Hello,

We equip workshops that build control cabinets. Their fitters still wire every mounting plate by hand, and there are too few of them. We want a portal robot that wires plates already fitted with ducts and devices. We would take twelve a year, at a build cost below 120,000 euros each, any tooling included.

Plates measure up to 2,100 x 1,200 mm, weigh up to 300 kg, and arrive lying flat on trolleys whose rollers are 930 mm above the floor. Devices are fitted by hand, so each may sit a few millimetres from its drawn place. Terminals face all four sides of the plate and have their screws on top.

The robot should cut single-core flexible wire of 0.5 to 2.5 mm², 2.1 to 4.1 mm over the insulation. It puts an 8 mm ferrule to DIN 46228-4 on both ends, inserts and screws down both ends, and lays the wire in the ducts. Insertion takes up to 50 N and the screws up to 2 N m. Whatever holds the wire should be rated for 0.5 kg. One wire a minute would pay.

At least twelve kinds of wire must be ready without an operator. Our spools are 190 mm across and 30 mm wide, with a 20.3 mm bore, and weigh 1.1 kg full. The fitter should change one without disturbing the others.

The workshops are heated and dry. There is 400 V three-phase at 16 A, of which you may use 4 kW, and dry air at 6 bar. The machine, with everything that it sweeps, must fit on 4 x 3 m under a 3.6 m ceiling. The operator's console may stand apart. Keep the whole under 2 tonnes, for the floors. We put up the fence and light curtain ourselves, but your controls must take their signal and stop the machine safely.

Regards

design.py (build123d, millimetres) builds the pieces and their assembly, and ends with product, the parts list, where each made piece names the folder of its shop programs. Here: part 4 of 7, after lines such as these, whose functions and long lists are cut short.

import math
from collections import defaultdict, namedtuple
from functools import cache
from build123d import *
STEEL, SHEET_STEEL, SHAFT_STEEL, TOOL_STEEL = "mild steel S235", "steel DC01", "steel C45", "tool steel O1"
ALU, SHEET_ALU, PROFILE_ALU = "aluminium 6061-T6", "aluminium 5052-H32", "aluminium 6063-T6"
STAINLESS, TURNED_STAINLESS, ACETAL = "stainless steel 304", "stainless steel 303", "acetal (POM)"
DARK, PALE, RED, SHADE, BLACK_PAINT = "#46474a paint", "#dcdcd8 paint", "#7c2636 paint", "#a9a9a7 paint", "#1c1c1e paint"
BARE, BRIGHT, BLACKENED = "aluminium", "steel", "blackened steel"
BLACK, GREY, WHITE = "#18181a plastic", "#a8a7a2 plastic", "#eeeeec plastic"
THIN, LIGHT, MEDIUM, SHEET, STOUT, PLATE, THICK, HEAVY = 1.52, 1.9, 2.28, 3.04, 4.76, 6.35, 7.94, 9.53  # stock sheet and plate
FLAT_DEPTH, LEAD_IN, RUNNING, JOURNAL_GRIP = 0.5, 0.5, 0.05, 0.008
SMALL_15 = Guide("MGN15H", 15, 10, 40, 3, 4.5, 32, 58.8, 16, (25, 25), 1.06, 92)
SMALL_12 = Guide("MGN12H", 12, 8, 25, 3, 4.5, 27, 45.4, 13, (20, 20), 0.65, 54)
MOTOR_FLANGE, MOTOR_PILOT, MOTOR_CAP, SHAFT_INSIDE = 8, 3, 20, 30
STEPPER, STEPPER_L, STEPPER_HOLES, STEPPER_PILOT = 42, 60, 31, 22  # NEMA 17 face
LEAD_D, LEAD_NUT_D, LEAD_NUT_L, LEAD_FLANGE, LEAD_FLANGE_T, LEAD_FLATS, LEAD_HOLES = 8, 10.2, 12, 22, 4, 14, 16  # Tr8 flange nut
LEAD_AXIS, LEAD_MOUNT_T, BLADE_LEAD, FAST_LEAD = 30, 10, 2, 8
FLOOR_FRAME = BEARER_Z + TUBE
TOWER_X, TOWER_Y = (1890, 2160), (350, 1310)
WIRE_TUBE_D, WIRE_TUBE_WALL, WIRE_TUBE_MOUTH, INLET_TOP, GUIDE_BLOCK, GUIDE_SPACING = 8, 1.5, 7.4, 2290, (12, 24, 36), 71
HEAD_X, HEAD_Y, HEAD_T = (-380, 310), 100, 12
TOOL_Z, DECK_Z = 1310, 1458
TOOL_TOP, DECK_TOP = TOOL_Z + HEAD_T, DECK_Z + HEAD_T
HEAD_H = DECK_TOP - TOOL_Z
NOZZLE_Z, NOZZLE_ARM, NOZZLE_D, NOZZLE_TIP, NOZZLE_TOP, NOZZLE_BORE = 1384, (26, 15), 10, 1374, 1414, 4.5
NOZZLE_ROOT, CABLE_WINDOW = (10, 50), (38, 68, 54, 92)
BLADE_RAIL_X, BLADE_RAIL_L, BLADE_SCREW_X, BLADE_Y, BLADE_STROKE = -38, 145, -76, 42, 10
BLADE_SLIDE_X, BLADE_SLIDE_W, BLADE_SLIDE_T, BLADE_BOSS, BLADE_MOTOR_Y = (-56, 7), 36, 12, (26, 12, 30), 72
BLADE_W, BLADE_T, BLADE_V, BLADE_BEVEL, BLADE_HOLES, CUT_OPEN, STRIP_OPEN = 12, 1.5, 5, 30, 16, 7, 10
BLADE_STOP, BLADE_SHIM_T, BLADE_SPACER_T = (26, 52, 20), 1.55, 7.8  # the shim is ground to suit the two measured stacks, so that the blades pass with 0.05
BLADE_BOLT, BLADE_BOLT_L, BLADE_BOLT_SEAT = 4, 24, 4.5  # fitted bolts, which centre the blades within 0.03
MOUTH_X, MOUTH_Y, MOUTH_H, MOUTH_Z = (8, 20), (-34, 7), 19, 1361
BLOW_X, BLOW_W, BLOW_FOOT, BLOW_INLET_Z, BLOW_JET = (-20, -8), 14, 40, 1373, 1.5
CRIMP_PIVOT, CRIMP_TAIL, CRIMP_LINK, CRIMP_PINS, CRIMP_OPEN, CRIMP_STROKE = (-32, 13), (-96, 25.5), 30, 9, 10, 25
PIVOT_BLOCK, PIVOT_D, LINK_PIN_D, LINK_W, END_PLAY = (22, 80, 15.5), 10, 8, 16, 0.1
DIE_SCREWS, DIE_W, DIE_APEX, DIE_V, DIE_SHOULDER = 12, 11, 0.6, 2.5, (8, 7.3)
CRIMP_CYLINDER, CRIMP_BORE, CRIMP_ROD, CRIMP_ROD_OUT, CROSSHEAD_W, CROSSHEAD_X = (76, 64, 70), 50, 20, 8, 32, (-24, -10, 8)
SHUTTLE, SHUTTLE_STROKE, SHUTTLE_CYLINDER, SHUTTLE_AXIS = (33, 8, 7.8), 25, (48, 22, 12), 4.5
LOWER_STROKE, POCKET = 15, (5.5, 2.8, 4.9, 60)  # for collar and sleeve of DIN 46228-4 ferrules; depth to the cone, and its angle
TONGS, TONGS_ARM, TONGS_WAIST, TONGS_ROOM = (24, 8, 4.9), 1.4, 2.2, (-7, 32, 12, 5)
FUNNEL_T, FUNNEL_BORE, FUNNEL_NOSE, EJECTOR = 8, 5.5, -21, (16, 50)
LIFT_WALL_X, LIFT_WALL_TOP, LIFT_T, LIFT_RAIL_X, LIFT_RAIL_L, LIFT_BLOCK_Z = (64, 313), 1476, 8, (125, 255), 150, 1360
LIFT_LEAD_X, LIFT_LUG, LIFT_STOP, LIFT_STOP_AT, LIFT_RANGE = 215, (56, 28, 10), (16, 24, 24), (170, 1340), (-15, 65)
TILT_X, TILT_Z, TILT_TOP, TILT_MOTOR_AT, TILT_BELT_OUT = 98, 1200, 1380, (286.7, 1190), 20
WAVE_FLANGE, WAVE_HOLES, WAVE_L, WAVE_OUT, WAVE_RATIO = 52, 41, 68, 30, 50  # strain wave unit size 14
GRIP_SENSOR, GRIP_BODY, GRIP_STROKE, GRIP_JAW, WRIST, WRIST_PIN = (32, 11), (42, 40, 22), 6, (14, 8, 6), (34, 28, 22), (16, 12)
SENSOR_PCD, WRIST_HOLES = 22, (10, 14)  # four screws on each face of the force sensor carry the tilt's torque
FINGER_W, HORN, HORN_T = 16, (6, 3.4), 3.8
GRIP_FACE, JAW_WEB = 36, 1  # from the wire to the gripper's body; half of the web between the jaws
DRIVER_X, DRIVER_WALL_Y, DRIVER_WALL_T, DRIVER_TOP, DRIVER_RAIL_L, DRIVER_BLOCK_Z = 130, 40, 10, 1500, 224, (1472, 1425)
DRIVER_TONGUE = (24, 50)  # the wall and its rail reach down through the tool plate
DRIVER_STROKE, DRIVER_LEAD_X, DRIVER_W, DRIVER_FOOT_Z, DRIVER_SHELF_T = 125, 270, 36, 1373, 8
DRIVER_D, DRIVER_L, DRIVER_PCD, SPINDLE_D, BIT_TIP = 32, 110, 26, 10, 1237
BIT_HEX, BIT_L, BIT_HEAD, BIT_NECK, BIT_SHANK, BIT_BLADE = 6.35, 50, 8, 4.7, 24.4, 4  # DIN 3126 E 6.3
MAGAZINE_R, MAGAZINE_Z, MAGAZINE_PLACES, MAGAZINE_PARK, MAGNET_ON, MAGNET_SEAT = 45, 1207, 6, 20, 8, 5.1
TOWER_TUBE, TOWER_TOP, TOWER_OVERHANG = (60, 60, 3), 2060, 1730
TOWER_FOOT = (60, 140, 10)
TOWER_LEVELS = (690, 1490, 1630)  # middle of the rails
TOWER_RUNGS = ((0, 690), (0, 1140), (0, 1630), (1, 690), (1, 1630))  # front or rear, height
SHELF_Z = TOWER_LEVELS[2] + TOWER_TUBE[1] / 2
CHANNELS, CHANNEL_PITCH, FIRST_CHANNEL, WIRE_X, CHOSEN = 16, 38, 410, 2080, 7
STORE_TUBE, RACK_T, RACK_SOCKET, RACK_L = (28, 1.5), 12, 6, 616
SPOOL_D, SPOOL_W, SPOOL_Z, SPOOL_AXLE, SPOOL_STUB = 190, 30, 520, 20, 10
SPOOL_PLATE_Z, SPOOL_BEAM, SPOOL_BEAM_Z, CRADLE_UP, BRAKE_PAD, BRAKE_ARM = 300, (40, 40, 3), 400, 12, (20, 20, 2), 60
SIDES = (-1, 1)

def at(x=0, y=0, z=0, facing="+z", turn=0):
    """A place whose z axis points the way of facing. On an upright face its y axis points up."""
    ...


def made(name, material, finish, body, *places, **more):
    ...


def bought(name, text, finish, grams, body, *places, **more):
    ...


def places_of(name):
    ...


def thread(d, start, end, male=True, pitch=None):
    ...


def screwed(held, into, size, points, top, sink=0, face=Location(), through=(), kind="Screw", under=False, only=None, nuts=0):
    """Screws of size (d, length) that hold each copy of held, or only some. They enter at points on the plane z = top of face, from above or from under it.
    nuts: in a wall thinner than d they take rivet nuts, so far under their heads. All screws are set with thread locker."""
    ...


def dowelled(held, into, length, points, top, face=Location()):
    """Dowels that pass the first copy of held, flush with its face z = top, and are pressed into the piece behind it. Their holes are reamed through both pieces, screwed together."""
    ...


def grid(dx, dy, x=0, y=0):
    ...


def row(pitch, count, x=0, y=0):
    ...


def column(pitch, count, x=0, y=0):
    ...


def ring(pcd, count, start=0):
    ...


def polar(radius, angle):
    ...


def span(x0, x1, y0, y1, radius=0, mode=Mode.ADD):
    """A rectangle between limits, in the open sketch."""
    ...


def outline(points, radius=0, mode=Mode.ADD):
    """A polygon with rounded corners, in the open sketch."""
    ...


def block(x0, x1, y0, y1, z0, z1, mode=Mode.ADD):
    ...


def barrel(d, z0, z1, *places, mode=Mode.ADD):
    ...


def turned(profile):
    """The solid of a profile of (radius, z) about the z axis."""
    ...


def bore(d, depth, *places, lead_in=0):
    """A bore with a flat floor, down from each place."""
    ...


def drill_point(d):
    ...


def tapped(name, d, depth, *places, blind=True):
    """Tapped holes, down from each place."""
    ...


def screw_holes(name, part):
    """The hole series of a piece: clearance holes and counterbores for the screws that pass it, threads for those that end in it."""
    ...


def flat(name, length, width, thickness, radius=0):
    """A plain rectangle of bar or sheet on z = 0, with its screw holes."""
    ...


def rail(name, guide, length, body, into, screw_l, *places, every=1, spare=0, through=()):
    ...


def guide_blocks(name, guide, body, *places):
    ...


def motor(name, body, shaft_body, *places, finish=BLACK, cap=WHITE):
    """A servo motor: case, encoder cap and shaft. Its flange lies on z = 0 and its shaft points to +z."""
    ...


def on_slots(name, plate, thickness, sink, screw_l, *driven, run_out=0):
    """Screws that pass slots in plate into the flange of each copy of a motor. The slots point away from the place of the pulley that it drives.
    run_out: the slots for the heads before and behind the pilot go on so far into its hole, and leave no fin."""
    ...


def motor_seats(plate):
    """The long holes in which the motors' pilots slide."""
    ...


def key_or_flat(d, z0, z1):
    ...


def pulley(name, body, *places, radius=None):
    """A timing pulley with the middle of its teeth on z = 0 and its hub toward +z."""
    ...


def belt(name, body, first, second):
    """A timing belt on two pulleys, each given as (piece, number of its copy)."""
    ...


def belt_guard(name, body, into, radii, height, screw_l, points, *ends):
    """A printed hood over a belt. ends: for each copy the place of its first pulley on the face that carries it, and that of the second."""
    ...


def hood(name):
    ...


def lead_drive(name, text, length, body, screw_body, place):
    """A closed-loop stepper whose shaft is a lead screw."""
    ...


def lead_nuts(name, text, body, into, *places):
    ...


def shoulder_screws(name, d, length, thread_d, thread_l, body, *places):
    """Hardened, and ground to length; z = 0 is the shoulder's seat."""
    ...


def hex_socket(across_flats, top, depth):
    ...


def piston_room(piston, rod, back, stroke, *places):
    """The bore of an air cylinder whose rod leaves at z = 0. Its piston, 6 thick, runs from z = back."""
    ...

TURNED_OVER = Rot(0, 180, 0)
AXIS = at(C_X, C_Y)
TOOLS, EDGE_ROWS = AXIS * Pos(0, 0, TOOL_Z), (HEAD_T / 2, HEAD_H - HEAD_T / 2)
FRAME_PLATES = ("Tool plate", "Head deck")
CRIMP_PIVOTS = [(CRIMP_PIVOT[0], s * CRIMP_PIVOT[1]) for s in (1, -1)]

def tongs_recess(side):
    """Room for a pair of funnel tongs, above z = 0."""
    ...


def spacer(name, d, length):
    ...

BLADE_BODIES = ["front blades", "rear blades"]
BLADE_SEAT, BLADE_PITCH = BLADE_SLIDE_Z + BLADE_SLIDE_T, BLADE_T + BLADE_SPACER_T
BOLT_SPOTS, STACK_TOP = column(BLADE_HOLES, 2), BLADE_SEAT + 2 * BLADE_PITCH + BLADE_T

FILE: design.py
made("Suction mouth", "PA12", GREY, "head", AXIS * Pos(0, 0, TOOL_TOP))
screwed("Suction mouth", "Tool plate", (3, 12), column(10, 2, MOUTH_X[1] + 6, MOUTH_Y[0] + 11), 6)
BLADE_DRIVE = "closed-loop stepper 48 V 2 A 0.7 N m with absolute multi-turn encoder, right- and left-hand lead screw Tr8 x 2, sold with both nuts on"
BLADE_MOTOR = AXIS * at(BLADE_SCREW_X, BLADE_MOTOR_Y, TOOL_TOP + LEAD_AXIS, "-y")
lead_drive("Blade", BLADE_DRIVE, 135, "head", "blade screw", BLADE_MOTOR)
made("Lead motor mount", ALU, BARE, "head", BLADE_MOTOR)
screwed("Lead motor mount", "Blade motor", (3, 10), grid(STEPPER_HOLES, STEPPER_HOLES), LEAD_MOUNT_T, 3.5)
screwed("Tool plate", "Lead motor mount", (4, 20), row(14, 2, BLADE_SCREW_X, BLADE_MOTOR_Y - LEAD_MOUNT_T / 2), 0, under=True)
lead_nuts("Blade nut", BLADE_DRIVE, BLADE_BODIES, "Blade slide", *[AXIS * at(BLADE_SCREW_X, s * (BLADE_Y - BLADE_BOSS[1] / 2), TOOL_TOP + LEAD_AXIS, way) for s, way in zip(SIDES, ("+y", "-y"))])
made("Blade stop", ACETAL, BLACK, "head", AXIS * at(BLADE_SCREW_X, 0, TOOL_TOP), *[AXIS * at(6, s * (BLADE_Y + (BLADE_SLIDE_W + BLADE_STOP[0]) / 2), TOOL_TOP, turn=90) for s in SIDES])
screwed("Blade stop", "Tool plate", (4, 20), column(24, 2), BLADE_STOP[2], 7)


def make_nozzle_arm():
    (width, thickness), (left, right) = NOZZLE_ARM, NOZZLE_ROOT
    half = width / 2
    with BuildPart() as arm:  # cranked, so that the blades' bolts lift out beside it
        with BuildSketch() as plan:
            outline([(-half, half), (-half, -half), (left, -2 * half), (left, -HEAD_Y), (right, -HEAD_Y), (right, -3 * half), (half, -8), (half, half)])
            fillet([v for v in plan.vertices() if (v.X, v.Y) in ((left, -2 * half), (half, -8))], 7)
            Circle(NOZZLE_D / 2, mode=Mode.SUBTRACT)
        extrude(amount=thickness)
        screw_holes("Nozzle arm", arm.part)
    return arm.part


def make_nozzle():
    hole, socket, shank, collar = NOZZLE_BORE / 2, WIRE_TUBE_D / 2 + 0.5, NOZZLE_D / 2 - 0.02, NOZZLE_D / 2 + 2
    seat, top = NOZZLE_Z + NOZZLE_ARM[1] - NOZZLE_TIP, NOZZLE_TOP - NOZZLE_TIP
    with BuildPart() as nozzle:
        add(turned([(hole, 0), (hole + 1, 0), (shank, 7), (shank, seat), (collar, seat), (collar, top), (socket, top), (socket, top - 9), (hole, top - 9 - drill_point(2 * (socket - hole)))]))
    return nozzle.part


def make_blade_slide():
    width, thickness, height = BLADE_BOSS
    half, wing, fork, axis = BLADE_SLIDE_W / 2, BLADE_SCREW_X - width / 2, LEAD_NUT_D + 0.3, LEAD_AXIS - SMALL_15.total
    with BuildPart() as slide:
        with BuildSketch() as plan:
            span(*BLADE_SLIDE_X, -half, half, 1)
            span(wing, BLADE_SLIDE_X[0], -thickness / 2, thickness / 2)
            fillet([v for v in plan.vertices() if abs(v.X - BLADE_SLIDE_X[0]) < 0.01 and abs(v.Y) < thickness], 6.5)
        extrude(amount=BLADE_SLIDE_T)
        block(wing, wing + width, -thickness / 2, thickness / 2, 0, height)
        block(BLADE_SCREW_X - fork / 2, BLADE_SCREW_X + fork / 2, -thickness, thickness, axis - fork / 2, height, mode=Mode.SUBTRACT)  # open: the screw is laid in with its nuts on
        tapped("Blade slide", 3, thickness, *[at(x, thickness / 2, axis, "+y") for x, y in row(LEAD_HOLES, 2, BLADE_SCREW_X)], blind=False)
        bore(BLADE_BOLT, BLADE_BOLT_SEAT, *[at(x, y, BLADE_SLIDE_T) for x, y in BOLT_SPOTS])
        tapped("Blade slide", 3, BLADE_SLIDE_T - BLADE_BOLT_SEAT, *[at(x, y, BLADE_SLIDE_T - BLADE_BOLT_SEAT) for x, y in BOLT_SPOTS], blind=False)
        screw_holes("Blade slide", slide.part)
    return slide.part


def blade_packing(name, thickness):
    with BuildPart() as packing:
        add(flat(name, BLADE_W, BLADE_HOLES + 14, thickness, 1))
        bore(BLADE_BOLT + 0.5, thickness, *[at(x, y, thickness) for x, y in BOLT_SPOTS])
    return packing.part


def make_blade_shim():
    return blade_packing("Blade shim", BLADE_SHIM_T)


def make_blade_spacer():
    return blade_packing("Blade spacer", BLADE_SPACER_T)


def make_blow_post():
    half, inlet = (BLOW_X[1] - BLOW_X[0]) / 2, BLOW_INLET_Z - TOOL_TOP
    jets = [MOUTH_Z - TOOL_TOP + s * BLADE_PITCH / 2 for s in SIDES]
    with BuildPart() as post:  # as the blades open, a jet of about 1 N throws each sleeve across into the suction mouth
        block(-half, half, -BLOW_FOOT / 2, BLOW_FOOT / 2, 0, 6)
        block(-half, half, -BLOW_W / 2, BLOW_W / 2, 6, inlet + 6)
        barrel(3, jets[0] - 2, inlet + 1, at(2), mode=Mode.SUBTRACT)
        bore(4, half + 2, at(-half, 0, inlet, "-x"))
        bore(BLOW_JET, half - 2, *[at(half, 0, z, "+x") for z in jets])
        screw_holes("Blow post", post.part)
    return post.part


def make_suction_mouth():
    (near, far), (front, back), mid = MOUTH_X, MOUTH_Y, MOUTH_Z - TOOL_TOP
    socket = at((near + far) / 2, front, mid, "-y")
    with BuildPart() as mouth:  # it draws the stripped sleeves from between the blades
        block(near, far, front, back, mid - MOUTH_H / 2 - 2, mid + MOUTH_H / 2 + 2)
        block(near, far, front, front + 22, 0, mid)
        block(far, far + 12, front, front + 22, 0, 6)
        block(near, far - 2, 2 - back, back - 2, mid - MOUTH_H / 2, mid + MOUTH_H / 2, mode=Mode.SUBTRACT)
        bore(6, -front, socket)
        bore(8, 12, socket)
        screw_holes("Suction mouth", mouth.part)
    return mouth.part

def blade(name, gap):
    """A V blade with the root of its edge at the origin and its flat face on z = 0."""
    lean = BLADE_T / math.tan(math.radians(BLADE_BEVEL)) * math.sqrt(2)
    with BuildPart() as knife:
        with BuildSketch():
            span(gap - BLADE_Y - BLADE_HOLES / 2 - 7, BLADE_V, -BLADE_W / 2, BLADE_W / 2)
        extrude(amount=BLADE_T)
        for z, root in ((0, 0), (BLADE_T, -lean)):
            with BuildSketch(Plane.XY.offset(z)):
                outline([(root, 0), (root + BLADE_W, -BLADE_W), (root + BLADE_W, BLADE_W)])
        loft(mode=Mode.SUBTRACT)
        bore(BLADE_BOLT, BLADE_T, *[at(x, y, BLADE_T) for x, y in row(BLADE_HOLES, 2, gap - BLADE_Y)])
    return knife.part


def make_cutting_blade():
    return blade("Cutting blade", CUT_OPEN)


def make_stripping_blade():
    return blade("Stripping blade", STRIP_OPEN)


def make_lead_motor_mount():
    with BuildPart() as mount:
        with BuildSketch():
            span(-STEPPER / 2, STEPPER / 2, -LEAD_AXIS, STEPPER / 2, 1)
        extrude(amount=LEAD_MOUNT_T)
        bore(STEPPER_PILOT, LEAD_MOUNT_T, at(facing="-z"), lead_in=LEAD_IN)
        screw_holes("Lead motor mount", mount.part)
    return mount.part


def make_blade_stop():
    return flat("Blade stop", *BLADE_STOP, 2)


# ================================================================ Crimper: an air cylinder spreads a toggle, and two levers close interleaved V dies
PIVOT_Z, CRIMP_ARM = TOOL_Z - PIVOT_BLOCK[2], -CRIMP_PIVOT[0]
DIE_Z = PIVOT_Z - END_PLAY
LEVER_Z, RAM_DROP = DIE_Z - THICK, CRIMP_CYLINDER[1] / 2
TAIL_X, TAIL_Y, _ = (Pos(*CRIMP_PIVOT, 0) * Rot(0, 0, CRIMP_OPEN) * Pos(*CRIMP_TAIL, 0)).position
LINK_ANGLE = math.degrees(math.asin((TAIL_Y - CRIMP_PINS) / CRIMP_LINK))
KNEE_X = TAIL_X - polar(CRIMP_LINK, LINK_ANGLE)[0]
JAWS, LINKS = ["rear crimp lever", "front crimp lever"], ["rear toggle link", "front toggle link"]
DIE_HOLES = row(DIE_SCREWS, 2, CRIMP_ARM)


def on_jaw(k, low, thickness):
    """The place of a flat piece on the rear (0) or, turned over, the front (1) crimp lever."""
    return AXIS * at(*CRIMP_PIVOTS[k], low + k * thickness, "-z" if k else "+z", CRIMP_OPEN)


made("Pivot block", SHAFT_STEEL, BLACKENED, "head", AXIS * at(CRIMP_PIVOT[0], 0, TOOL_Z, "-z"))
screwed("Pivot block", "Tool plate", (6, 20), column(PIVOT_BLOCK[1] - 16, 2), PIVOT_BLOCK[2], 6.5)
LEVER_PAIR = ("Crimp lever", "Mirrored lever")
for k, name in enumerate(LEVER_PAIR):
    made(name, SHAFT_STEEL, BLACKENED, JAWS[k], on_jaw(k, LEVER_Z, THICK))
shoulder_screws("Crimp pivot", PIVOT_D, 13, 8, 13, "head", *[AXIS * at(x, y, PIVOT_Z, "-z") for x, y in CRIMP_PIVOTS])
made("Pivot strap", SHAFT_STEEL, BLACKENED, "head", AXIS * at(CRIMP_PIVOT[0], 0, PIVOT_Z - 13, turn=90))
made("Die packer", SHEET_STEEL, BLACKENED, JAWS[1], on_jaw(1, DIE_Z, LIGHT))
made("Die shim", SHEET_STEEL, BLACKENED, JAWS, *[on_jaw(k, DIE_Z + k * LIGHT + BLADE_T, MEDIUM) for k in (0, 1)])
made("Die leaf", TOOL_STEEL, BRIGHT, JAWS * 2, *[on_jaw(k, DIE_Z + k * LIGHT + level * (BLADE_T + MEDIUM), BLADE_T) for level in (0, 1) for k in (0, 1)])
for k in (0, 1):  # the levers' shoulders take the crimping force; the screws only hold the dies down
    screwed("Die leaf", LEVER_PAIR[k], (5, 12), DIE_HOLES, (1 - k) * BLADE_T, under=bool(k), only=[2 + k], through=("Die shim", "Die packer"))
made("Toggle link", SHAFT_STEEL, BLACKENED, LINKS, *[AXIS * at(KNEE_X, s * CRIMP_PINS, LEVER_Z - PLATE - END_PLAY, turn=s * LINK_ANGLE) for s in (1, -1)])
shoulder_screws("Link pin", LINK_PIN_D, 6.6, 6, 7.5, ["crimp ram", "crimp ram", *JAWS], *[AXIS * at(x, s * y, LEVER_Z, "-z") for x, y in ((KNEE_X, CRIMP_PINS), (TAIL_X, TAIL_Y)) for s in (1, -1)])
made("Crosshead", SHAFT_STEEL, BLACKENED, "crimp ram", AXIS * at(KNEE_X, 0, LEVER_Z))
screwed("Crosshead", "Crimp piston", (8, 16), [(0, TOOL_Z - RAM_DROP - LEVER_Z)], CROSSHEAD_X[1], 8.5, face=at(facing="+x"))
CRIMPER, CRIMPER_X = "block air cylinder, bore 50, stroke 25", KNEE_X + CROSSHEAD_X[0] - CRIMP_ROD_OUT  # 1080 N at 5.5 bar is 3.5 kN on a ferrule of 2.5 mm2
bought("Crimp cylinder", CRIMPER, BARE, 560, "head", TOOLS * at(CRIMPER_X, 0, -RAM_DROP, "+x"))
bought("Crimp piston", CRIMPER, BRIGHT, 170, "crimp ram", *places_of("Crimp cylinder"))
screwed("Crimp cylinder", "Tool plate", (6, 70), grid(CRIMP_CYLINDER[0] - 14, 24, y=-CRIMP_CYLINDER[2] / 2), RAM_DROP, 5, face=at(facing="-y"))

# A ferrule lies in the cone of a closed pocket, which centres every size; sprung tongs before it gather the strands.
# Leading end: the upper shuttle brings the ferrule, the rollers feed the wire into it, and after the crimp draw it back until the shuttle has gone.
# Trailing end: the lift draws the cut end down 80 into the funnel plate, the lower shuttle brings a ferrule over it, and the lift pushes it home.
# While the dies still hold that ferrule, the fingers climb to 15 behind its collar; the wrist then turns the end over, so that it too points at the screwdriver.
SHUTTLES, FUNNEL_Z = ["upper shuttle", "lower shuttle"], TOOL_Z - 2 * SHUTTLE_CYLINDER[2]
FUNNEL, SHUTTLE_END = AXIS * at(z=FUNNEL_Z, facing="-z"), SHUTTLE[0] - SHUTTLE[1] / 2
SHUTTLER_X = SHUTTLE_STROKE + SHUTTLE_END + 2
SHUTTLER, LOWER_SHUTTLER = "miniature air cylinder, bore 6, stroke 25, with return spring", "miniature air cylinder, bore 6, stroke 15, double-acting"
made("Ferrule shuttle", TURNED_STAINLESS, "stainless steel", SHUTTLES[0], TOOLS * Pos(SHUTTLE_STROKE, 0, 0))
bought("Shuttle cylinder", SHUTTLER, BARE, 32, "head", TOOLS * at(SHUTTLER_X, 0, -SHUTTLE_AXIS, "-x"))
bought("Shuttle piston", SHUTTLER, BRIGHT, 6, SHUTTLES[0], *places_of("Shuttle cylinder"), threads=[thread(3, 2, 7)])
made("Lower shuttle", TURNED_STAINLESS, "stainless steel", SHUTTLES[1], FUNNEL * Pos(-LOWER_STROKE, 0, 0))
bought("Lower cylinder", LOWER_SHUTTLER, BARE, 32, "head", FUNNEL * at(SHUTTLER_X, 0, -SHUTTLE_AXIS, "-x"))
bought("Lower piston", LOWER_SHUTTLER, BRIGHT, 6, SHUTTLES[1], places_of("Lower cylinder")[0] * Pos(0, 0, LOWER_STROKE), threads=[thread(3, 2, 7)])
made("Funnel plate", TURNED_STAINLESS, "stainless steel", "head", FUNNEL)
screwed("Funnel plate", "Tool plate", (3, 35), grid(32, 15, SHUTTLER_X + SHUTTLE_CYLINDER[0] / 2), FUNNEL_T, 3.5, through=("Shuttle cylinder", "Lower cylinder"))
made("Funnel tongs", "PA12", GREY, "head", TOOLS * at(z=TONGS_ROOM[3], facing="-z", turn=180), FUNNEL * at(z=TONGS_ROOM[3], facing="-z"))
screwed("Funnel tongs", ("Tool plate", "Funnel plate"), (3, 5), [(TONGS[0], 0)], TONGS[2], 3.1)
bought("Hose fitting", "push-in fitting M8 for 8 mm hose, full bore", "nickel", 9, "head", TOOLS * Pos(SHUTTLE_STROKE, 0, HEAD_T), FUNNEL * Pos(-LOWER_STROKE, 0, FUNNEL_T), threads=[thread(8, 0, -FUNNEL_T)])


def make_pivot_block():
    with BuildPart() as pivots:
        add(flat("Pivot block", *PIVOT_BLOCK, 2))
        tapped("Pivot block", 8, PIVOT_BLOCK[2], *[at(0, y, PIVOT_BLOCK[2]) for x, y in CRIMP_PIVOTS], blind=False)
    return pivots.part


def crimp_lever(name, seat, up):
    """seat: the face that the dies lie on; up: the way in which the shoulder behind them rises."""
    (x, y), hub, nose, heel = CRIMP_TAIL, CRIMP_PIVOT[1] - 1, DIE_HOLES[1][0] + 6, DIE_HOLES[0][0] - 6
    back = DIE_W / 2 + DIE_SHOULDER[0]
    with BuildPart() as lever:
        with BuildSketch() as plan:
            outline([(nose, -6), (nose, back), (0, back), (x - 6, y + 9), (x - 9, y - 6), (-4, -hub), (4, -hub), (CRIMP_ARM - 10, -6)])
            fillet([v for v in plan.vertices() if v.X < nose], 7)
            Circle(PIVOT_D / 2, mode=Mode.SUBTRACT)
        extrude(amount=THICK)
        block(heel, nose, DIE_W / 2, back, seat, seat + up * DIE_SHOULDER[1])
        tapped(name, 6, THICK, at(x, y, THICK), blind=False)
        screw_holes(name, lever.part)
    return lever.part


def make_crimp_lever():
    return crimp_lever("Crimp lever", THICK, 1)


def make_mirrored_lever():
    return crimp_lever("Mirrored lever", 0, -1)


def die_plate(name, thickness, with_v=False):
    wire, root, half, end = CRIMP_ARM, DIE_APEX - CRIMP_PIVOT[1], DIE_W / 2, (DIE_SCREWS + DIE_W) / 2
    nose = [(wire - 6, -half), (wire - 4, root - DIE_V), (wire - DIE_V, root - DIE_V), (wire, root), (wire + DIE_V, root - DIE_V), (wire + 4, root - DIE_V), (wire + 6, -half)]
    with BuildPart() as plate:
        with BuildSketch():
            outline([(wire + end, -half), (wire + end, half), (wire - end, half), (wire - end, -half), *(nose if with_v else [])])
        extrude(amount=thickness)
        screw_holes(name, plate.part)
    return plate.part


def make_die_leaf():
    return die_plate("Die leaf", BLADE_T, True)


def make_die_shim():
    return die_plate("Die shim", MEDIUM)


def make_die_packer():
    return die_plate("Die packer", LIGHT)


def two_eyes(centres, width, pin, thickness):
    with BuildPart() as bar:
        with BuildSketch():
            with Locations(((centres[0] + centres[1]) / 2, 0)):
                SlotCenterToCenter(centres[1] - centres[0], width)
            with Locations(*[(x, 0) for x in centres]):
                Circle(pin / 2, mode=Mode.SUBTRACT)
        extrude(amount=thickness)
    return bar.part


def make_pivot_strap():
    return two_eyes((-CRIMP_PIVOT[1], CRIMP_PIVOT[1]), 2 * PIVOT_D, PIVOT_D, STOUT)  # it ties the heads of the two pivots together


def make_toggle_link():
    return two_eyes((0, CRIMP_LINK), LINK_W, LINK_PIN_D, PLATE)


def make_crosshead():
    half, (back, knee, tip) = CROSSHEAD_W / 2, CROSSHEAD_X
    with BuildPart() as head:
        block(back, tip, -half, half, 0, THICK)
        block(back, knee, -half, half, TOOL_Z - RAM_DROP - LEVER_Z - CRIMP_ROD / 2 - 1, 0)
        tapped("Crosshead", 6, THICK, *[at(0, s * CRIMP_PINS, 0, "-z") for s in SIDES], blind=False)
        screw_holes("Crosshead", head.part)
    return head.part


def make_crimp_cylinder():
    width, height, length = CRIMP_CYLINDER
    with BuildPart() as body:
        with BuildSketch():
            RectangleRounded(width, height, 2)
        extrude(amount=-length)
        piston_room(CRIMP_BORE, CRIMP_ROD, -55, CRIMP_STROKE)
        screw_holes("Crimp cylinder", body.part)
    return body.part


def make_crimp_piston():
    with BuildPart() as piston:
        barrel(CRIMP_BORE, -55, -49)
        barrel(CRIMP_ROD, -49, CRIMP_ROD_OUT)
        screw_holes("Crimp piston", piston.part)
    return piston.part


def make_funnel_plate():
    length, width, height = SHUTTLE_CYLINDER
    with BuildPart() as plate:
        with BuildSketch():
            span(FUNNEL_NOSE, SHUTTLER_X + length, -width / 2 - 1, width / 2 + 1, 2)
        extrude(amount=FUNNEL_T)
        tongs_recess(1)
        bore(FUNNEL_BORE, FUNNEL_T, at(z=FUNNEL_T), lead_in=1)
        tapped("Funnel plate", 8, FUNNEL_T, at(-LOWER_STROKE, 0, FUNNEL_T), blind=False)
        screw_holes("Funnel plate", plate.part)
    return plate.part


def make_funnel_tongs():
    (root, width, height), half, mouth = TONGS, TONGS[1] / 2, FUNNEL_BORE / 2
    with BuildPart() as tongs:  # two jaws on spring arms: they hug the wire, and the ferrule's collar spreads them by 1.3
        with BuildSketch():
            span(-half, root, -half, half, 1)
            span(root - 5, root + 7.8, -5.9, 5.9, 3.5)  # the root fits the recess
            span(half, root - 5, TONGS_ARM - half, half - TONGS_ARM, 1, mode=Mode.SUBTRACT)
            span(-half, half, -0.3, 0.3, mode=Mode.SUBTRACT)
        extrude(amount=height)
        add(turned([(0, 0), (mouth, 0), (TONGS_WAIST / 2, 3), (TONGS_WAIST / 2, 3.4), (mouth - 0.15, height), (0, height)]), mode=Mode.SUBTRACT)
        screw_holes("Funnel tongs", tongs.part)
    return tongs.part


def shuttle(name, end, *wire_holes):
    """The pocket lies at the origin, and the piston rod goes in at x = end."""
    (length, width, height), (collar, sleeve, depth, angle) = SHUTTLE, POCKET
    throat = depth + (collar - sleeve) / 2 / math.tan(math.radians(angle / 2))
    with BuildPart() as slider:
        with BuildSketch(Plane.XY.offset(-END_PLAY)):
            Circle(width / 2)
            span(0, end, -width / 2, width / 2)
        extrude(amount=-height)
        with Locations((0, 0, -END_PLAY)):
            add(turned([(0, 0), (collar / 2, 0), (collar / 2, -depth), (sleeve / 2, -throat), (sleeve / 2, -height), (0, -height)]), mode=Mode.SUBTRACT)
        for x in wire_holes:
            bore(FUNNEL_BORE + 0.5, height, at(x, 0, -END_PLAY))
        tapped(name, 3, 6.5, at(end, 0, -SHUTTLE_AXIS, "+x"))
    return slider.part


def make_ferrule_shuttle():
    return shuttle("Ferrule shuttle", SHUTTLE_END)


def make_lower_shuttle():
    return shuttle("Lower shuttle", SHUTTLE_STROKE + SHUTTLE_END, LOWER_STROKE)  # at rest the wire runs through its second hole


def make_shuttle_cylinder(name, stroke):
    length, width, height = SHUTTLE_CYLINDER
    with BuildPart() as body:
        block(-width / 2, width / 2, SHUTTLE_AXIS - height, SHUTTLE_AXIS, -length, 0)
        piston_room(6, 4, -42, stroke)
        screw_holes(name, body.part)
    return body.part


def make_shuttle_piston():
    with BuildPart() as piston:
        barrel(6, -42, -36)
        barrel(4, -36, 2)
        barrel(3, 2, 7)
    return piston.part


# ================================================================ Gripper: a lift, a tilt and a wrist take either end of the wire from the funnel down to its terminal
LIFT_FACE = HEAD_Y + LIFT_T
TILT_Y, LIFT_LEAD_Y = LIFT_FACE + SMALL_15.total, LIFT_FACE + LEAD_AXIS
made("Lift wall", ALU, BARE, "head", TOOLS * at(0, LIFT_FACE, 0, "-y"))
screwed("Lift wall", FRAME_PLATES, (5, 16), [p for z in EDGE_ROWS for p in row(105, 3, 185, z)], 0, under=True)
for plate, z in zip(FRAME_PLATES, EDGE_ROWS):
    dowelled("Lift wall", plate, 20, row(180, 2, 185, -z), 0, at(facing="-z"))
rail("Lift rail", SMALL_15, LIFT_RAIL_L, "head", "Lift wall", 12, *[AXIS * at(x, LIFT_FACE, LIFT_BLOCK_Z + sum(LIFT_RANGE) / 2 + 1, "+y", 90) for x in LIFT_RAIL_X])
guide_blocks("Lift block", SMALL_15, "lift", *[AXIS * at(x, LIFT_FACE, LIFT_BLOCK_Z, "+y", 90) for x in LIFT_RAIL_X])
made("Lift stop", ACETAL, BLACK, "head", AXIS * at(LIFT_STOP_AT[0], LIFT_FACE, LIFT_STOP_AT[1], "+y"))
screwed("Lift stop", "Lift wall", (4, 25), column(12, 2), LIFT_STOP[2], 6)
made("Tilt plate", ALU, BARE, "lift", TOOLS * at(0, TILT_Y + LIFT_T, 0, "-y"))
screwed("Tilt plate", "Lift block", (3, 8), [p for x in LIFT_RAIL_X for p in grid(*SMALL_15.holes, x, LIFT_BLOCK_Z - TOOL_Z)], 0, 3.5, under=True)
LIFT_DRIVE = "closed-loop stepper 48 V 2 A 0.7 N m with absolute multi-turn encoder, short lead screw Tr8 x 8 and nut"
made("Lift lug", ALU, BARE, "lift", AXIS * at(LIFT_LEAD_X, LIFT_LEAD_Y, TILT_TOP))
screwed("Lift lug", "Tilt plate", (4, 16), row(LIFT_LUG[0] - 14, 2, y=TILT_Y + LIFT_T / 2 - LIFT_LEAD_Y), LIFT_LUG[2])
lead_nuts("Lift nut", LIFT_DRIVE, "lift", "Lift lug", AXIS * at(LIFT_LEAD_X, LIFT_LEAD_Y, TILT_TOP + LIFT_LUG[2]))
LIFT_MOTOR = AXIS * at(LIFT_LEAD_X, LIFT_LEAD_Y, LIFT_WALL_TOP - 1, "-z", 180)
lead_drive("Lift", LIFT_DRIVE, 115, "head", "lift screw", LIFT_MOTOR)
made("Lead motor mount", ALU, BARE, "head", LIFT_MOTOR)
screwed("Lead motor mount", "Lift motor", (3, 10), grid(STEPPER_HOLES, STEPPER_HOLES), LEAD_MOUNT_T, 3.5, only=[1])
screwed("Lift wall", "Lead motor mount", (4, 12), row(14, 2, LIFT_LEAD_X, LIFT_MOTOR.position.Z - LEAD_MOUNT_T / 2 - TOOL_Z), LIFT_T, 4.5)

WAVE, WAVE_BACK = AXIS * at(TILT_X, TILT_Y, TILT_Z, "-y"), AXIS * at(TILT_X, TILT_Y, TILT_Z, "+y")
WAVE_UNIT = "strain wave reducer size 14, 50:1, sealed, with output flange"
bought("Tilt reducer", WAVE_UNIT, BRIGHT, 250, "lift", WAVE)
bought("Tilt output", WAVE_UNIT, BRIGHT, 60, "gripper", WAVE)
bought("Tilt input", WAVE_UNIT, BRIGHT, 35, "tilt input", WAVE_BACK)
screwed("Tilt plate", "Tilt reducer", (4, 10), grid(WAVE_HOLES, WAVE_HOLES, TILT_X, TILT_Z - TOOL_Z), 0, 4.5, under=True)
TILT_MOTOR = AXIS * at(TILT_MOTOR_AT[0], TILT_Y, TILT_MOTOR_AT[1], "+y", 90)
motor("Tilt motor", "lift", "tilt rotor", TILT_MOTOR)
on_slots("Tilt motor", "Tilt plate", LIFT_T, 3.5, 10, WAVE_BACK)
pulley("Tilt pulley", ["tilt rotor", "tilt input"], *[place * Pos(0, 0, TILT_BELT_OUT) * TURNED_OVER for place in (TILT_MOTOR, WAVE_BACK)])
belt("Tilt belt", "lift", ("Tilt pulley", 0), ("Tilt pulley", 1))
belt_guard("Tilt belt guard", "lift", "Tilt plate", (18, 21), 21, 25, row(90, 2, 95), (WAVE_BACK * Pos(0, 0, LIFT_T), TILT_MOTOR))
GRIP_ARM_L = TILT_Y - WAVE_L - GRIP_SENSOR[1] - WRIST[1] / 2
made("Gripper arm", ALU, BARE, "gripper", WAVE * Pos(0, 0, WAVE_L))
screwed("Gripper arm", "Tilt output", (3, 35), ring(21, 4, 45), GRIP_ARM_L, 3.5)
bought("Force sensor", "force sensor 100 N with amplifier, 24 V", "stainless steel", 45, "gripper", WAVE * Pos(0, 0, WAVE_L + GRIP_ARM_L))
screwed("Force sensor", "Gripper arm", (3, 12), ring(SENSOR_PCD, 4), GRIP_SENSOR[1], 3.5)
GRIP, FINGERS = AXIS * at(0, 0, TILT_Z, "-y"), ["front finger", "rear finger"]
GRIPPER = "gripper swivel unit size 40: servo rotary actuator 48 V 15 W 0.5 N m with absolute encoder, and a parallel gripper worked by its air cylinder, 170 N, stroke 6 a jaw"
bought("Wrist housing", GRIPPER, "#55585c paint", 110, "gripper", GRIP)
screwed("Wrist housing", "Force sensor", (3, 35), grid(*WRIST_HOLES, TILT_X), WRIST[1] / 2)
bought("Gripper body", GRIPPER, BARE, 160, "wrist", GRIP)
bought("Gripper jaw", GRIPPER, BRIGHT, 10, FINGERS, *[GRIP * Rot(turn, 0, 0) * Pos(0, 0, GRIP_STROKE) for turn in (0, 180)])
made("Finger", TOOL_STEEL, BLACKENED, FINGERS, *[jaw * Rot(90, 0, 0) * Pos(0, 0, -FINGER_W / 2) for jaw in places_of("Gripper jaw")])
screwed("Finger", "Gripper jaw", (3, 8), row(6, 2, 7 - GRIP_FACE, FINGER_W / 2), GRIP_JAW[2] + 4, face=at(facing="+y"))


def make_lift_wall():
    with BuildPart() as wall:
        with BuildSketch():
            span(*LIFT_WALL_X, 0, LIFT_WALL_TOP - TOOL_Z, 4)
            span(LIFT_RAIL_X[0] + 22, LIFT_RAIL_X[1] - 22, 55, HEAD_H - 28, 10, mode=Mode.SUBTRACT)
        extrude(amount=LIFT_T)
        screw_holes("Lift wall", wall.part)
    return wall.part


def make_lift_stop():
    return flat("Lift stop", *LIFT_STOP, 2)


def make_lift_lug():
    length, width, thickness = LIFT_LUG
    return shelf("Lift lug", length, -width / 2, width / 2, thickness, LEAD_NUT_D + 0.3)


def make_tilt_plate():
    left, right, tilt, top = TILT_X - 34, HEAD_X[1] + 6, TILT_Z - TOOL_Z, TILT_TOP - TOOL_Z
    (x, z), reach = LIFT_STOP_AT, LIFT_STOP[1] / 2
    with BuildPart() as plate:
        with BuildSketch():
            outline([(left, tilt - 30), (right, TILT_MOTOR_AT[1] - TOOL_Z - 25), (right, 0), (LIFT_RAIL_X[1] + 22, top), (LIFT_RAIL_X[0] - 22, top), (left, 0)], 8)
            span(x - 16, x + 16, z - TOOL_Z - reach - LIFT_RANGE[1], z - TOOL_Z + reach - LIFT_RANGE[0], 7, mode=Mode.SUBTRACT)  # its ends meet the lift's stop
            span(x + 36, right - 26, tilt + 34, 0, 10, mode=Mode.SUBTRACT)
            span(left + 22, x - 36, tilt + 44, 0, 10, mode=Mode.SUBTRACT)
        extrude(amount=LIFT_T)
        bore(WAVE_OUT, LIFT_T, at(TILT_X, tilt, LIFT_T), lead_in=LEAD_IN)
        motor_seats("Tilt plate")
        screw_holes("Tilt plate", plate.part)
    return plate.part


def make_tilt_reducer():
    with BuildPart() as case:
        with BuildSketch():
            RectangleRounded(WAVE_FLANGE, WAVE_FLANGE, 3)
        extrude(amount=12)
        barrel(WAVE_FLANGE - 4, 12, WAVE_L - 6)
        barrel(WAVE_OUT, -MOTOR_PILOT, 0)
        barrel(8 + 2 * RUNNING, -MOTOR_PILOT, WAVE_L, mode=Mode.SUBTRACT)
        barrel(WAVE_OUT + 2 * RUNNING, WAVE_L - 20, WAVE_L, mode=Mode.SUBTRACT)
        screw_holes("Tilt reducer", case.part)
    return case.part


def make_tilt_output():
    with BuildPart() as flange:
        barrel(WAVE_OUT, WAVE_L - 20, WAVE_L)
        screw_holes("Tilt output", flange.part)
    return flange.part


def make_tilt_input():
    with BuildPart() as shaft:
        barrel(8, 20.1 - WAVE_L, 26)
        key_or_flat(8, MOTOR_PILOT + 1, 26)
    return shaft.part


def make_tilt_belt_guard():
    return hood("Tilt belt guard")


def make_gripper_arm():
    return spacer("Gripper arm", WAVE_OUT, GRIP_ARM_L)


def make_force_sensor():
    return spacer("Force sensor", *GRIP_SENSOR)


def jaw_slider(play):
    """The T-shaped foot of a gripper's jaw."""
    half = GRIP_JAW[1] / 2 + play
    span(GRIP_FACE - 1, GRIP_FACE + 4, -half, half)
    span(GRIP_FACE + 4 - play, GRIP_FACE + 8 + play, -half - 2, half + 2)


WRIST_FACE = GRIP_FACE + GRIP_BODY[0] + RUNNING


def make_wrist_housing():
    (length, width, height), (pin, depth) = WRIST, WRIST_PIN
    with BuildPart() as housing:  # the gripper's air runs through its hollow shaft
        block(WRIST_FACE, WRIST_FACE + length, -height / 2, height / 2, -width / 2, width / 2)
        bore(pin + 2 * RUNNING, depth, at(WRIST_FACE, facing="-x"))
        screw_holes("Wrist housing", housing.part)
    return housing.part


def make_gripper_body():
    length, width, height = GRIP_BODY
    with BuildPart() as body:
        block(GRIP_FACE, GRIP_FACE + length, -height / 2, height / 2, -width / 2, width / 2)
        barrel(WRIST_PIN[0], 0, WRIST_PIN[1], at(GRIP_FACE + length, facing="+x"))
        for s in SIDES:
            with BuildSketch(Plane.XY.offset(s * JAW_WEB)):
                jaw_slider(RUNNING)
            extrude(amount=s * (GRIP_STROKE + GRIP_JAW[2] - JAW_WEB), mode=Mode.SUBTRACT)
        screw_holes("Gripper body", body.part)
    return body.part


def make_gripper_jaw():
    length, width, thickness = GRIP_JAW
    with BuildPart() as jaw:
        with BuildSketch():
            span(GRIP_FACE - length, GRIP_FACE - RUNNING, -width / 2, width / 2)
        extrude(amount=thickness)
        with BuildSketch(Plane.XY.offset(JAW_WEB)):
            jaw_slider(0)
        extrude(amount=thickness - JAW_WEB)
        screw_holes("Gripper jaw", jaw.part)
    return jaw.part


def make_finger():
    root, end, (tip, reach) = GRIP_JAW[2], GRIP_FACE - 0.5, HORN
    back = [(18, root), (end, root), (end, root + 4), (17, root + 4), (4, 3), (-tip, 3)]
    with BuildPart() as finger:  # the two V horns pass each other and gather the wire; half shut, they are the eye that lays it in the ducts
        for face, width in (([(-tip, 0), (tip, 0)], FINGER_W), ([(-tip, -reach), (1 - tip, -reach), (0, tip - 1 - reach - 0.02), (tip - 1, -reach), (tip, -reach)], HORN_T)):
            with BuildSketch() as plan:
                outline(face + back)
                fillet([v for v in plan.vertices() if (v.X, v.Y) == (4, 3) or (v.X == 0 and width == HORN_T)], 2.6)
            extrude(amount=width)
        barrel(5.2, 0, FINGER_W, at(0, -2.1), mode=Mode.SUBTRACT)  # groove for the wire
        block(-tip, 2 * tip, -reach, root + 4, FINGER_W - HORN_T - 0.2, FINGER_W, mode=Mode.SUBTRACT)  # room for the other finger's horn
        screw_holes("Finger", finger.part)
    return finger.part


# ================================================================ Screwdriver on its slide, over a magazine of six bits
DRIVER_WALL_X, DRIVER_ARM_Z = (DRIVER_X - 22, DRIVER_LEAD_X + 25), TOOL_TOP + DRIVER_STROKE
DRIVER_PLATE_Y, DRIVER_FOOT_TOP = DRIVER_WALL_Y - SMALL_12.total, DRIVER_FOOT_Z + DRIVER_WALL_T
made("Driver wall", ALU, BARE, "head", AXIS * at(0, DRIVER_WALL_Y + DRIVER_WALL_T, TOOL_TOP, "-y"))
screwed("Tool plate", "Driver wall", (5, 20), row(68, 3, 216, DRIVER_WALL_Y + DRIVER_WALL_T / 2), 0, under=True)
rail("Driver rail", SMALL_12, DRIVER_RAIL_L, "head", "Driver wall", 8, AXIS * at(DRIVER_X, DRIVER_WALL_Y, DRIVER_TOP - 2 - DRIVER_RAIL_L / 2, "-y", 90))
guide_blocks("Driver block", SMALL_12, "driver slide", *[AXIS * at(DRIVER_X, DRIVER_WALL_Y, z, "-y", 90) for z in DRIVER_BLOCK_Z])
made("Driver carriage", ALU, BARE, "driver slide", AXIS * at(DRIVER_X, DRIVER_PLATE_Y, DRIVER_FOOT_TOP, "-y"))
screwed("Driver carriage", "Driver block", (3, 10), [p for z in DRIVER_BLOCK_Z for p in grid(*SMALL_12.holes, y=z - DRIVER_FOOT_TOP)], DRIVER_WALL_T, 3.2)
made("Driver foot", ALU, BARE, "driver slide", AXIS * at(DRIVER_X, 0, DRIVER_FOOT_Z))
screwed("Driver foot", "Driver carriage", (4, 16), row(22, 2, y=DRIVER_PLATE_Y - DRIVER_WALL_T / 2), 0, 4.5, under=True)
SCREWDRIVER = "screw spindle 0.3 to 2.5 N m, 600 rpm: brushless servo motor 48 V 200 W with planetary gearbox, torque sensor and sprung bit holder"
bought("Screw spindle", SCREWDRIVER, BLACK, 520, "driver slide", AXIS * at(DRIVER_X, 0, DRIVER_FOOT_TOP, "-z"))
bought("Bit holder", SCREWDRIVER, BRIGHT, 90, "screwdriver", *places_of("Screw spindle"))
screwed("Driver foot", "Screw spindle", (3, 12), ring(DRIVER_PCD, 4, 45), 0, 3.5, under=True)
DRIVER_DRIVE = "closed-loop stepper 48 V 2 A 0.7 N m with absolute multi-turn encoder, lead screw Tr8 x 8 and nut"
made("Driver nut shelf", ALU, BARE, "driver slide", AXIS * at(DRIVER_LEAD_X, 0, DRIVER_TOP - DRIVER_SHELF_T))
screwed("Driver nut shelf", "Driver carriage", (4, 12), row(20, 2, y=DRIVER_PLATE_Y - DRIVER_WALL_T / 2), DRIVER_SHELF_T, 4.5)
lead_nuts("Driver nut", DRIVER_DRIVE, "driver slide", "Driver nut shelf", AXIS * at(DRIVER_LEAD_X, 0, DRIVER_TOP - DRIVER_SHELF_T, "-z"))
made("Driver motor shelf", ALU, BARE, "head", AXIS * at(DRIVER_LEAD_X, 0, DRIVER_TOP))
screwed("Driver motor shelf", "Driver wall", (4, 16), row(24, 2, y=DRIVER_WALL_Y + DRIVER_WALL_T / 2), DRIVER_SHELF_T)
lead_drive("Driver", DRIVER_DRIVE, 160, "head", "driver screw", AXIS * at(DRIVER_LEAD_X, 0, DRIVER_TOP + DRIVER_SHELF_T, "-z"))
screwed("Driver motor shelf", "Driver motor", (3, 8), grid(STEPPER_HOLES, STEPPER_HOLES), 0, 3.5, under=True)
INDEXER, MAGAZINE = "rotary actuator, closed-loop stepper 48 V 1 A with absolute multi-turn encoder and 20:1 planetary gearbox", AXIS * at(DRIVER_X + MAGAZINE_R, 0, MAGAZINE_Z)
INDEX_L = TOOL_Z - MAGAZINE_Z - SHEET
bought("Index actuator", INDEXER, "#55585c paint", 230, "head", TOOLS * at(DRIVER_X + MAGAZINE_R, 0, 0, "-z"))
bought("Index hub", INDEXER, BRIGHT, 40, "magazine", *places_of("Index actuator"))
screwed("Index actuator", "Tool plate", (4, 12), column(44, 2), 5)
made("Magazine disc", STAINLESS, "stainless steel", "magazine", MAGAZINE)
screwed("Magazine disc", "Index hub", (3, 8), ring(16, 3), 0, under=True)
POCKETS = [180 + 360 * k / MAGAZINE_PLACES for k in range(MAGAZINE_PLACES)]
bought("Bit", "screwdriver bit E 6.3 x 50 with a collar for the changer", BRIGHT, 9, ["screwdriver"] + ["magazine"] * (MAGAZINE_PLACES - 1), AXIS * at(DRIVER_X, 0, BIT_TIP + BIT_L),
       *[MAGAZINE * at(*polar(MAGAZINE_R, angle + MAGAZINE_PARK), SHEET + BIT_SHANK) for angle in POCKETS[1:]], material=TOOL_STEEL)
SLOT_MAGNETS = [polar(MAGAZINE_R, angle + MAGAZINE_PARK + MAGNET_ON) for angle in POCKETS]  # they keep the bits at the ends of their slots
bought("Bit magnet", "neodymium magnet 5 x 3", "nickel", 0.4, ["screwdriver"] + ["magazine"] * MAGAZINE_PLACES, places_of("Bit")[0], *[MAGAZINE * at(x, y) for x, y in SLOT_MAGNETS], material="magnet")


def make_driver_wall():
    height, (width, drop) = DRIVER_TOP - TOOL_TOP, DRIVER_TONGUE
    with BuildPart() as wall:
        with BuildSketch() as plan:
            span(*DRIVER_WALL_X, 0, height, 1)
            span(DRIVER_X - width / 2, DRIVER_X + width / 2, -drop, 0)
            fillet([v for v in plan.vertices() if abs(v.Y) < 0.01 and abs(v.X - DRIVER_X) < width / 2 + 0.01], 6.5)
            span(DRIVER_X + 30, DRIVER_WALL_X[1] - 25, 26, height - 26, 10, mode=Mode.SUBTRACT)
        extrude(amount=DRIVER_WALL_T)
        screw_holes("Driver wall", wall.part)
    return wall.part


def make_driver_carriage():
    half, reach = DRIVER_W / 2, DRIVER_LEAD_X - DRIVER_X + DRIVER_W / 2
    under, top = DRIVER_ARM_Z - DRIVER_FOOT_TOP, DRIVER_TOP - DRIVER_SHELF_T - DRIVER_FOOT_TOP
    with BuildPart() as carriage:
        with BuildSketch() as plan:
            outline([(-half, 0), (half, 0), (half, under), (reach, under), (reach, top), (-half, top)])
            fillet([v for v in plan.vertices() if (v.X, v.Y) == (half, under)], 7)
        extrude(amount=DRIVER_WALL_T)
        screw_holes("Driver carriage", carriage.part)
    return carriage.part


def shelf(name, width, front, back, thickness, hole):
    with BuildPart() as plate:
        with BuildSketch():
            span(-width / 2, width / 2, front, back, 2)
        extrude(amount=thickness)
        bore(hole, thickness, at(z=thickness), lead_in=0.3)
        screw_holes(name, plate.part)
    return plate.part


def make_driver_foot():
    return shelf("Driver foot", DRIVER_W, -DRIVER_W / 2, DRIVER_PLATE_Y + 1, DRIVER_WALL_T, 16)


def make_driver_nut_shelf():
    return shelf("Driver nut shelf", DRIVER_W, -14, DRIVER_PLATE_Y + 1, DRIVER_SHELF_T, LEAD_NUT_D + 0.3)


def make_driver_motor_shelf():
    return shelf("Driver motor shelf", STEPPER + 2, -STEPPER / 2 - 1, DRIVER_WALL_Y + DRIVER_WALL_T, DRIVER_SHELF_T, STEPPER_PILOT)


def make_screw_spindle():
    with BuildPart() as case:
        barrel(DRIVER_D, -DRIVER_L, 0)
        barrel(16, 0, 2)
        barrel(8 + 2 * RUNNING, -SHAFT_INSIDE, 2, mode=Mode.SUBTRACT)
        screw_holes("Screw spindle", case.part)
    return case.part


def make_bit_holder():
    depth = BIT_SHANK - 0.4
    nose = DRIVER_FOOT_TOP - BIT_TIP - BIT_L + depth
    with BuildPart() as holder:
        barrel(8, -SHAFT_INSIDE, 3)
        barrel(14, 3, 28)
        barrel(SPINDLE_D, 28, nose)
        hex_socket(BIT_HEX + 2 * RUNNING, nose, depth)  # DIN 3126 F 6.3
        bore(BIT_HEX, 2, at(z=nose), lead_in=1.3)  # the turning holder finds the bit's hexagon on this cone
        bore(MAGNET_SEAT, 3, at(z=nose - depth))
    return holder.part


def make_bit_magnet():
    with BuildPart() as magnet:
        barrel(5, 0, 3)
    return magnet.part


def make_index_actuator():
    with BuildPart() as case:
        with BuildSketch():
            RectangleRounded(32, 56, 5)
        extrude(amount=5)
        barrel(30, 5, INDEX_L - 10)
        barrel(10 + 2 * RUNNING, INDEX_L - 10 - SHAFT_INSIDE, INDEX_L, mode=Mode.SUBTRACT)
        screw_holes("Index actuator", case.part)
    return case.part


def make_index_hub():
    with BuildPart() as hub:
        barrel(10, INDEX_L - 10 - SHAFT_INSIDE, INDEX_L - 9.5)
        barrel(24, INDEX_L - 9.5, INDEX_L)
        barrel(7.8, INDEX_L, INDEX_L + 2)
        screw_holes("Index hub", hub.part)
    return hub.part


def make_magazine_disc():
    with BuildPart() as disc:
        with BuildSketch():
            Circle(MAGAZINE_R + 10)
            Circle(4, mode=Mode.SUBTRACT)
            for angle in POCKETS:  # keyholes: the spindle passes the eye, and a bit hangs in the slot between its shank and its collar
                with Locations(polar(MAGAZINE_R, angle)):
                    Circle(SPINDLE_D / 2 + 1, mode=Mode.SUBTRACT)
                SlotArc(Edge.make_circle(MAGAZINE_R, start_angle=angle, end_angle=angle + MAGAZINE_PARK), BIT_BLADE + 0.3, mode=Mode.SUBTRACT)
            with Locations(*SLOT_MAGNETS):
                Circle(MAGNET_SEAT / 2, mode=Mode.SUBTRACT)
        extrude(amount=SHEET)
        screw_holes("Magazine disc", disc.part)
    return disc.part


def make_bit():
    with BuildPart() as bit:
        for top, length in ((0, BIT_HEAD), (-BIT_HEAD - 3.4, BIT_SHANK - BIT_HEAD - 3.4)):
            with BuildSketch(Plane.XY.offset(top)):
                RegularPolygon(BIT_HEX / 2, 6, major_radius=False)
            extrude(amount=-length)
        barrel(BIT_NECK, -BIT_HEAD - 3.4, -BIT_HEAD)
        add(turned([(0, -20), (BIT_BLADE / 2, -20), (BIT_BLADE / 2, 5 - BIT_L), (0.5, -BIT_L), (0, -BIT_L)]))
        barrel(BIT_HEX, -BIT_SHANK - SHEET - 2.3, -BIT_SHANK - SHEET - 0.3)
    return bit.part


# ================================================================ Wire tower: sixteen spools, their tubes, and the selector above them
SIDE, TOWER_MID = TOWER_TUBE[0], (sum(TOWER_X) / 2, sum(TOWER_Y) / 2)
TOWER_IN, TOWER_ROOF_Z = (TOWER_Y[0] + SIDE / 2, TOWER_Y[1] - SIDE / 2), TOWER_TOP - SIDE / 2
TOWER_LEFT, TOWER_RIGHT = TOWER_OVERHANG - SIDE / 2, TOWER_X[1] + SIDE / 2
TOWER_POSTS = [(x, y) for x in TOWER_X for y in TOWER_Y]
made("Tower foot", STEEL, PALE, "frame", *[at(x, y, FLOOR_FRAME) for x, y in TOWER_POSTS])
screwed("Tower foot", ("End tie", "Middle tie"), (8, 30), column(TOWER_FOOT[1] - 30, 2), TOWER_FOOT[2], nuts=TOWER_FOOT[2])
made("Tower post", STEEL, PALE, "frame", *[at(x, y, FLOOR_FRAME + TOWER_FOOT[2]) for x, y in TOWER_POSTS])
made("Tower rung", STEEL, PALE, "frame", *[at(TOWER_X[0] + SIDE / 2, TOWER_Y[end], z, "+x") for end, z in TOWER_RUNGS])
made("Tower rail", STEEL, PALE, "frame", *[at(x, TOWER_IN[0], z, "+y") for x in TOWER_X for z in TOWER_LEVELS[::2]])

made("Tower side rail", STEEL, PALE, "frame", at(TOWER_X[0], TOWER_IN[0], TOWER_LEVELS[1], "+y"), *[at(x, TOWER_IN[0], TOWER_ROOF_Z, "+y") for x in (TOWER_OVERHANG, TOWER_X[1])])
made("Mast rail", STEEL, PALE, "frame", at(TOWER_X[0], TOWER_IN[0], TOWER_ROOF_Z, "+y"))
made("Tower head", STEEL, PALE, "frame", *[at(TOWER_LEFT + SHEET, y, TOWER_ROOF_Z, "+x") for y in TOWER_Y])
made("Tower stub", STEEL, PALE, "frame", *[at(TOWER_LEFT + SHEET, y, TOWER_LEVELS[2], "+x") for y in TOWER_Y])
made("Tower hanger", STEEL, PALE, "frame", *[at(TOWER_OVERHANG, y, SHELF_Z) for y in TOWER_Y])
made("Tower cap", STEEL, PALE, "frame", *[at(x, y, z, "+x") for y in TOWER_Y for x, z in ((TOWER_LEFT, TOWER_LEVELS[2]), (TOWER_LEFT, TOWER_ROOF_Z), (TOWER_RIGHT - SHEET, TOWER_ROOF_Z))])

CHANNEL_MID = FIRST_CHANNEL + (CHANNELS - 1) * CHANNEL_PITCH / 2
CHANNEL_YS = [FIRST_CHANNEL + k * CHANNEL_PITCH for k in range(CHANNELS)]
RACK_Z = (TOWER_LEVELS[0] + SIDE / 2, TOWER_LEVELS[2] - SIDE / 2)
made("Tube rack", ALU, BARE, "frame", at(WIRE_X, CHANNEL_MID, RACK_Z[0]), at(WIRE_X, CHANNEL_MID, RACK_Z[1], "-z"))
screwed("Tube rack", "Tower rail", (6, 25), grid(TOWER_X[1] - TOWER_X[0], 500, TOWER_MID[0] - WIRE_X), RACK_T, nuts=RACK_T)
made("Wire tube", PROFILE_ALU, BARE, "frame", *[at(WIRE_X, y, RACK_Z[0] + RACK_T - RACK_SOCKET) for y in CHANNEL_YS])
SPOOL_X, SPOOL_BODIES = WIRE_X - SPOOL_D / 2, [f"spool {k + 1}" for k in range(CHANNELS)]
made("Spool plate", STEEL, PALE, "frame", at(TOWER_MID[0], TOWER_IN[0], SPOOL_PLATE_Z, "+y"), at(TOWER_MID[0], TOWER_IN[1] - PLATE, SPOOL_PLATE_Z, "+y"))
for k in (0, 1):
    screwed("Spool plate", "Tower rung", (6, 20), row(140, 2, y=TOWER_LEVELS[0] - SPOOL_PLATE_Z), PLATE * (1 - k), under=bool(k), only=[k], nuts=PLATE)
made("Spool beam", STEEL, PALE, "frame", at(SPOOL_X, TOWER_IN[0] + PLATE, SPOOL_BEAM_Z, "+y"))
CRADLE_Z, CRADLE_GAP = SPOOL_BEAM_Z + SPOOL_BEAM[1] / 2, CHANNEL_PITCH - PLATE
made("Spool cradle", STEEL, PALE, "frame", *[at(SPOOL_X, y - PLATE / 2, CRADLE_Z, "+y") for x, y in column(CHANNEL_PITCH, CHANNELS + 1, y=CHANNEL_MID)])
# Each spool has an axle of its own, and lifts out of its open cradles to the side. The felt drags with 0.15 N m: it stops a spool within a quarter turn.
made("Spool axle", ACETAL, WHITE, "frame", *[at(SPOOL_X, y, SPOOL_Z, "+y") for y in CHANNEL_YS])
bought("Wire spool", "spool of single-core wire H07V-K, 0.5 to 2.5 mm2", "#1d2a4a plastic", 1100, SPOOL_BODIES, *[at(SPOOL_X, y + (CRADLE_GAP - SPOOL_W) / 2 - RUNNING, SPOOL_Z, "+y") for y in CHANNEL_YS])
bought("Brake pad", "self-adhesive felt pad 20 x 20 x 2", "#55504a plastic", 0.3, "frame", *[at(SPOOL_X, y - CRADLE_GAP / 2, SPOOL_Z - BRAKE_ARM, "+y") for y in CHANNEL_YS], material="felt")

TOWER_SPAN = TOWER_Y[1] - TOWER_Y[0]
SIDE_PANEL_H, SPOOL_GUARD_H, REAR_PANEL_H = 170, 250, 560
made("Side panel", SHEET_STEEL, SHADE, "frame", at(TOWER_X[0] + SIDE / 2, TOWER_MID[1], TOWER_LEVELS[1] - SIDE / 2 - SIDE_PANEL_H / 2, "+x"))
screwed("Side panel", "Tower post", (5, 16), grid(TOWER_SPAN, SIDE_PANEL_H - 40), MEDIUM, kind="Button screw", nuts=MEDIUM)
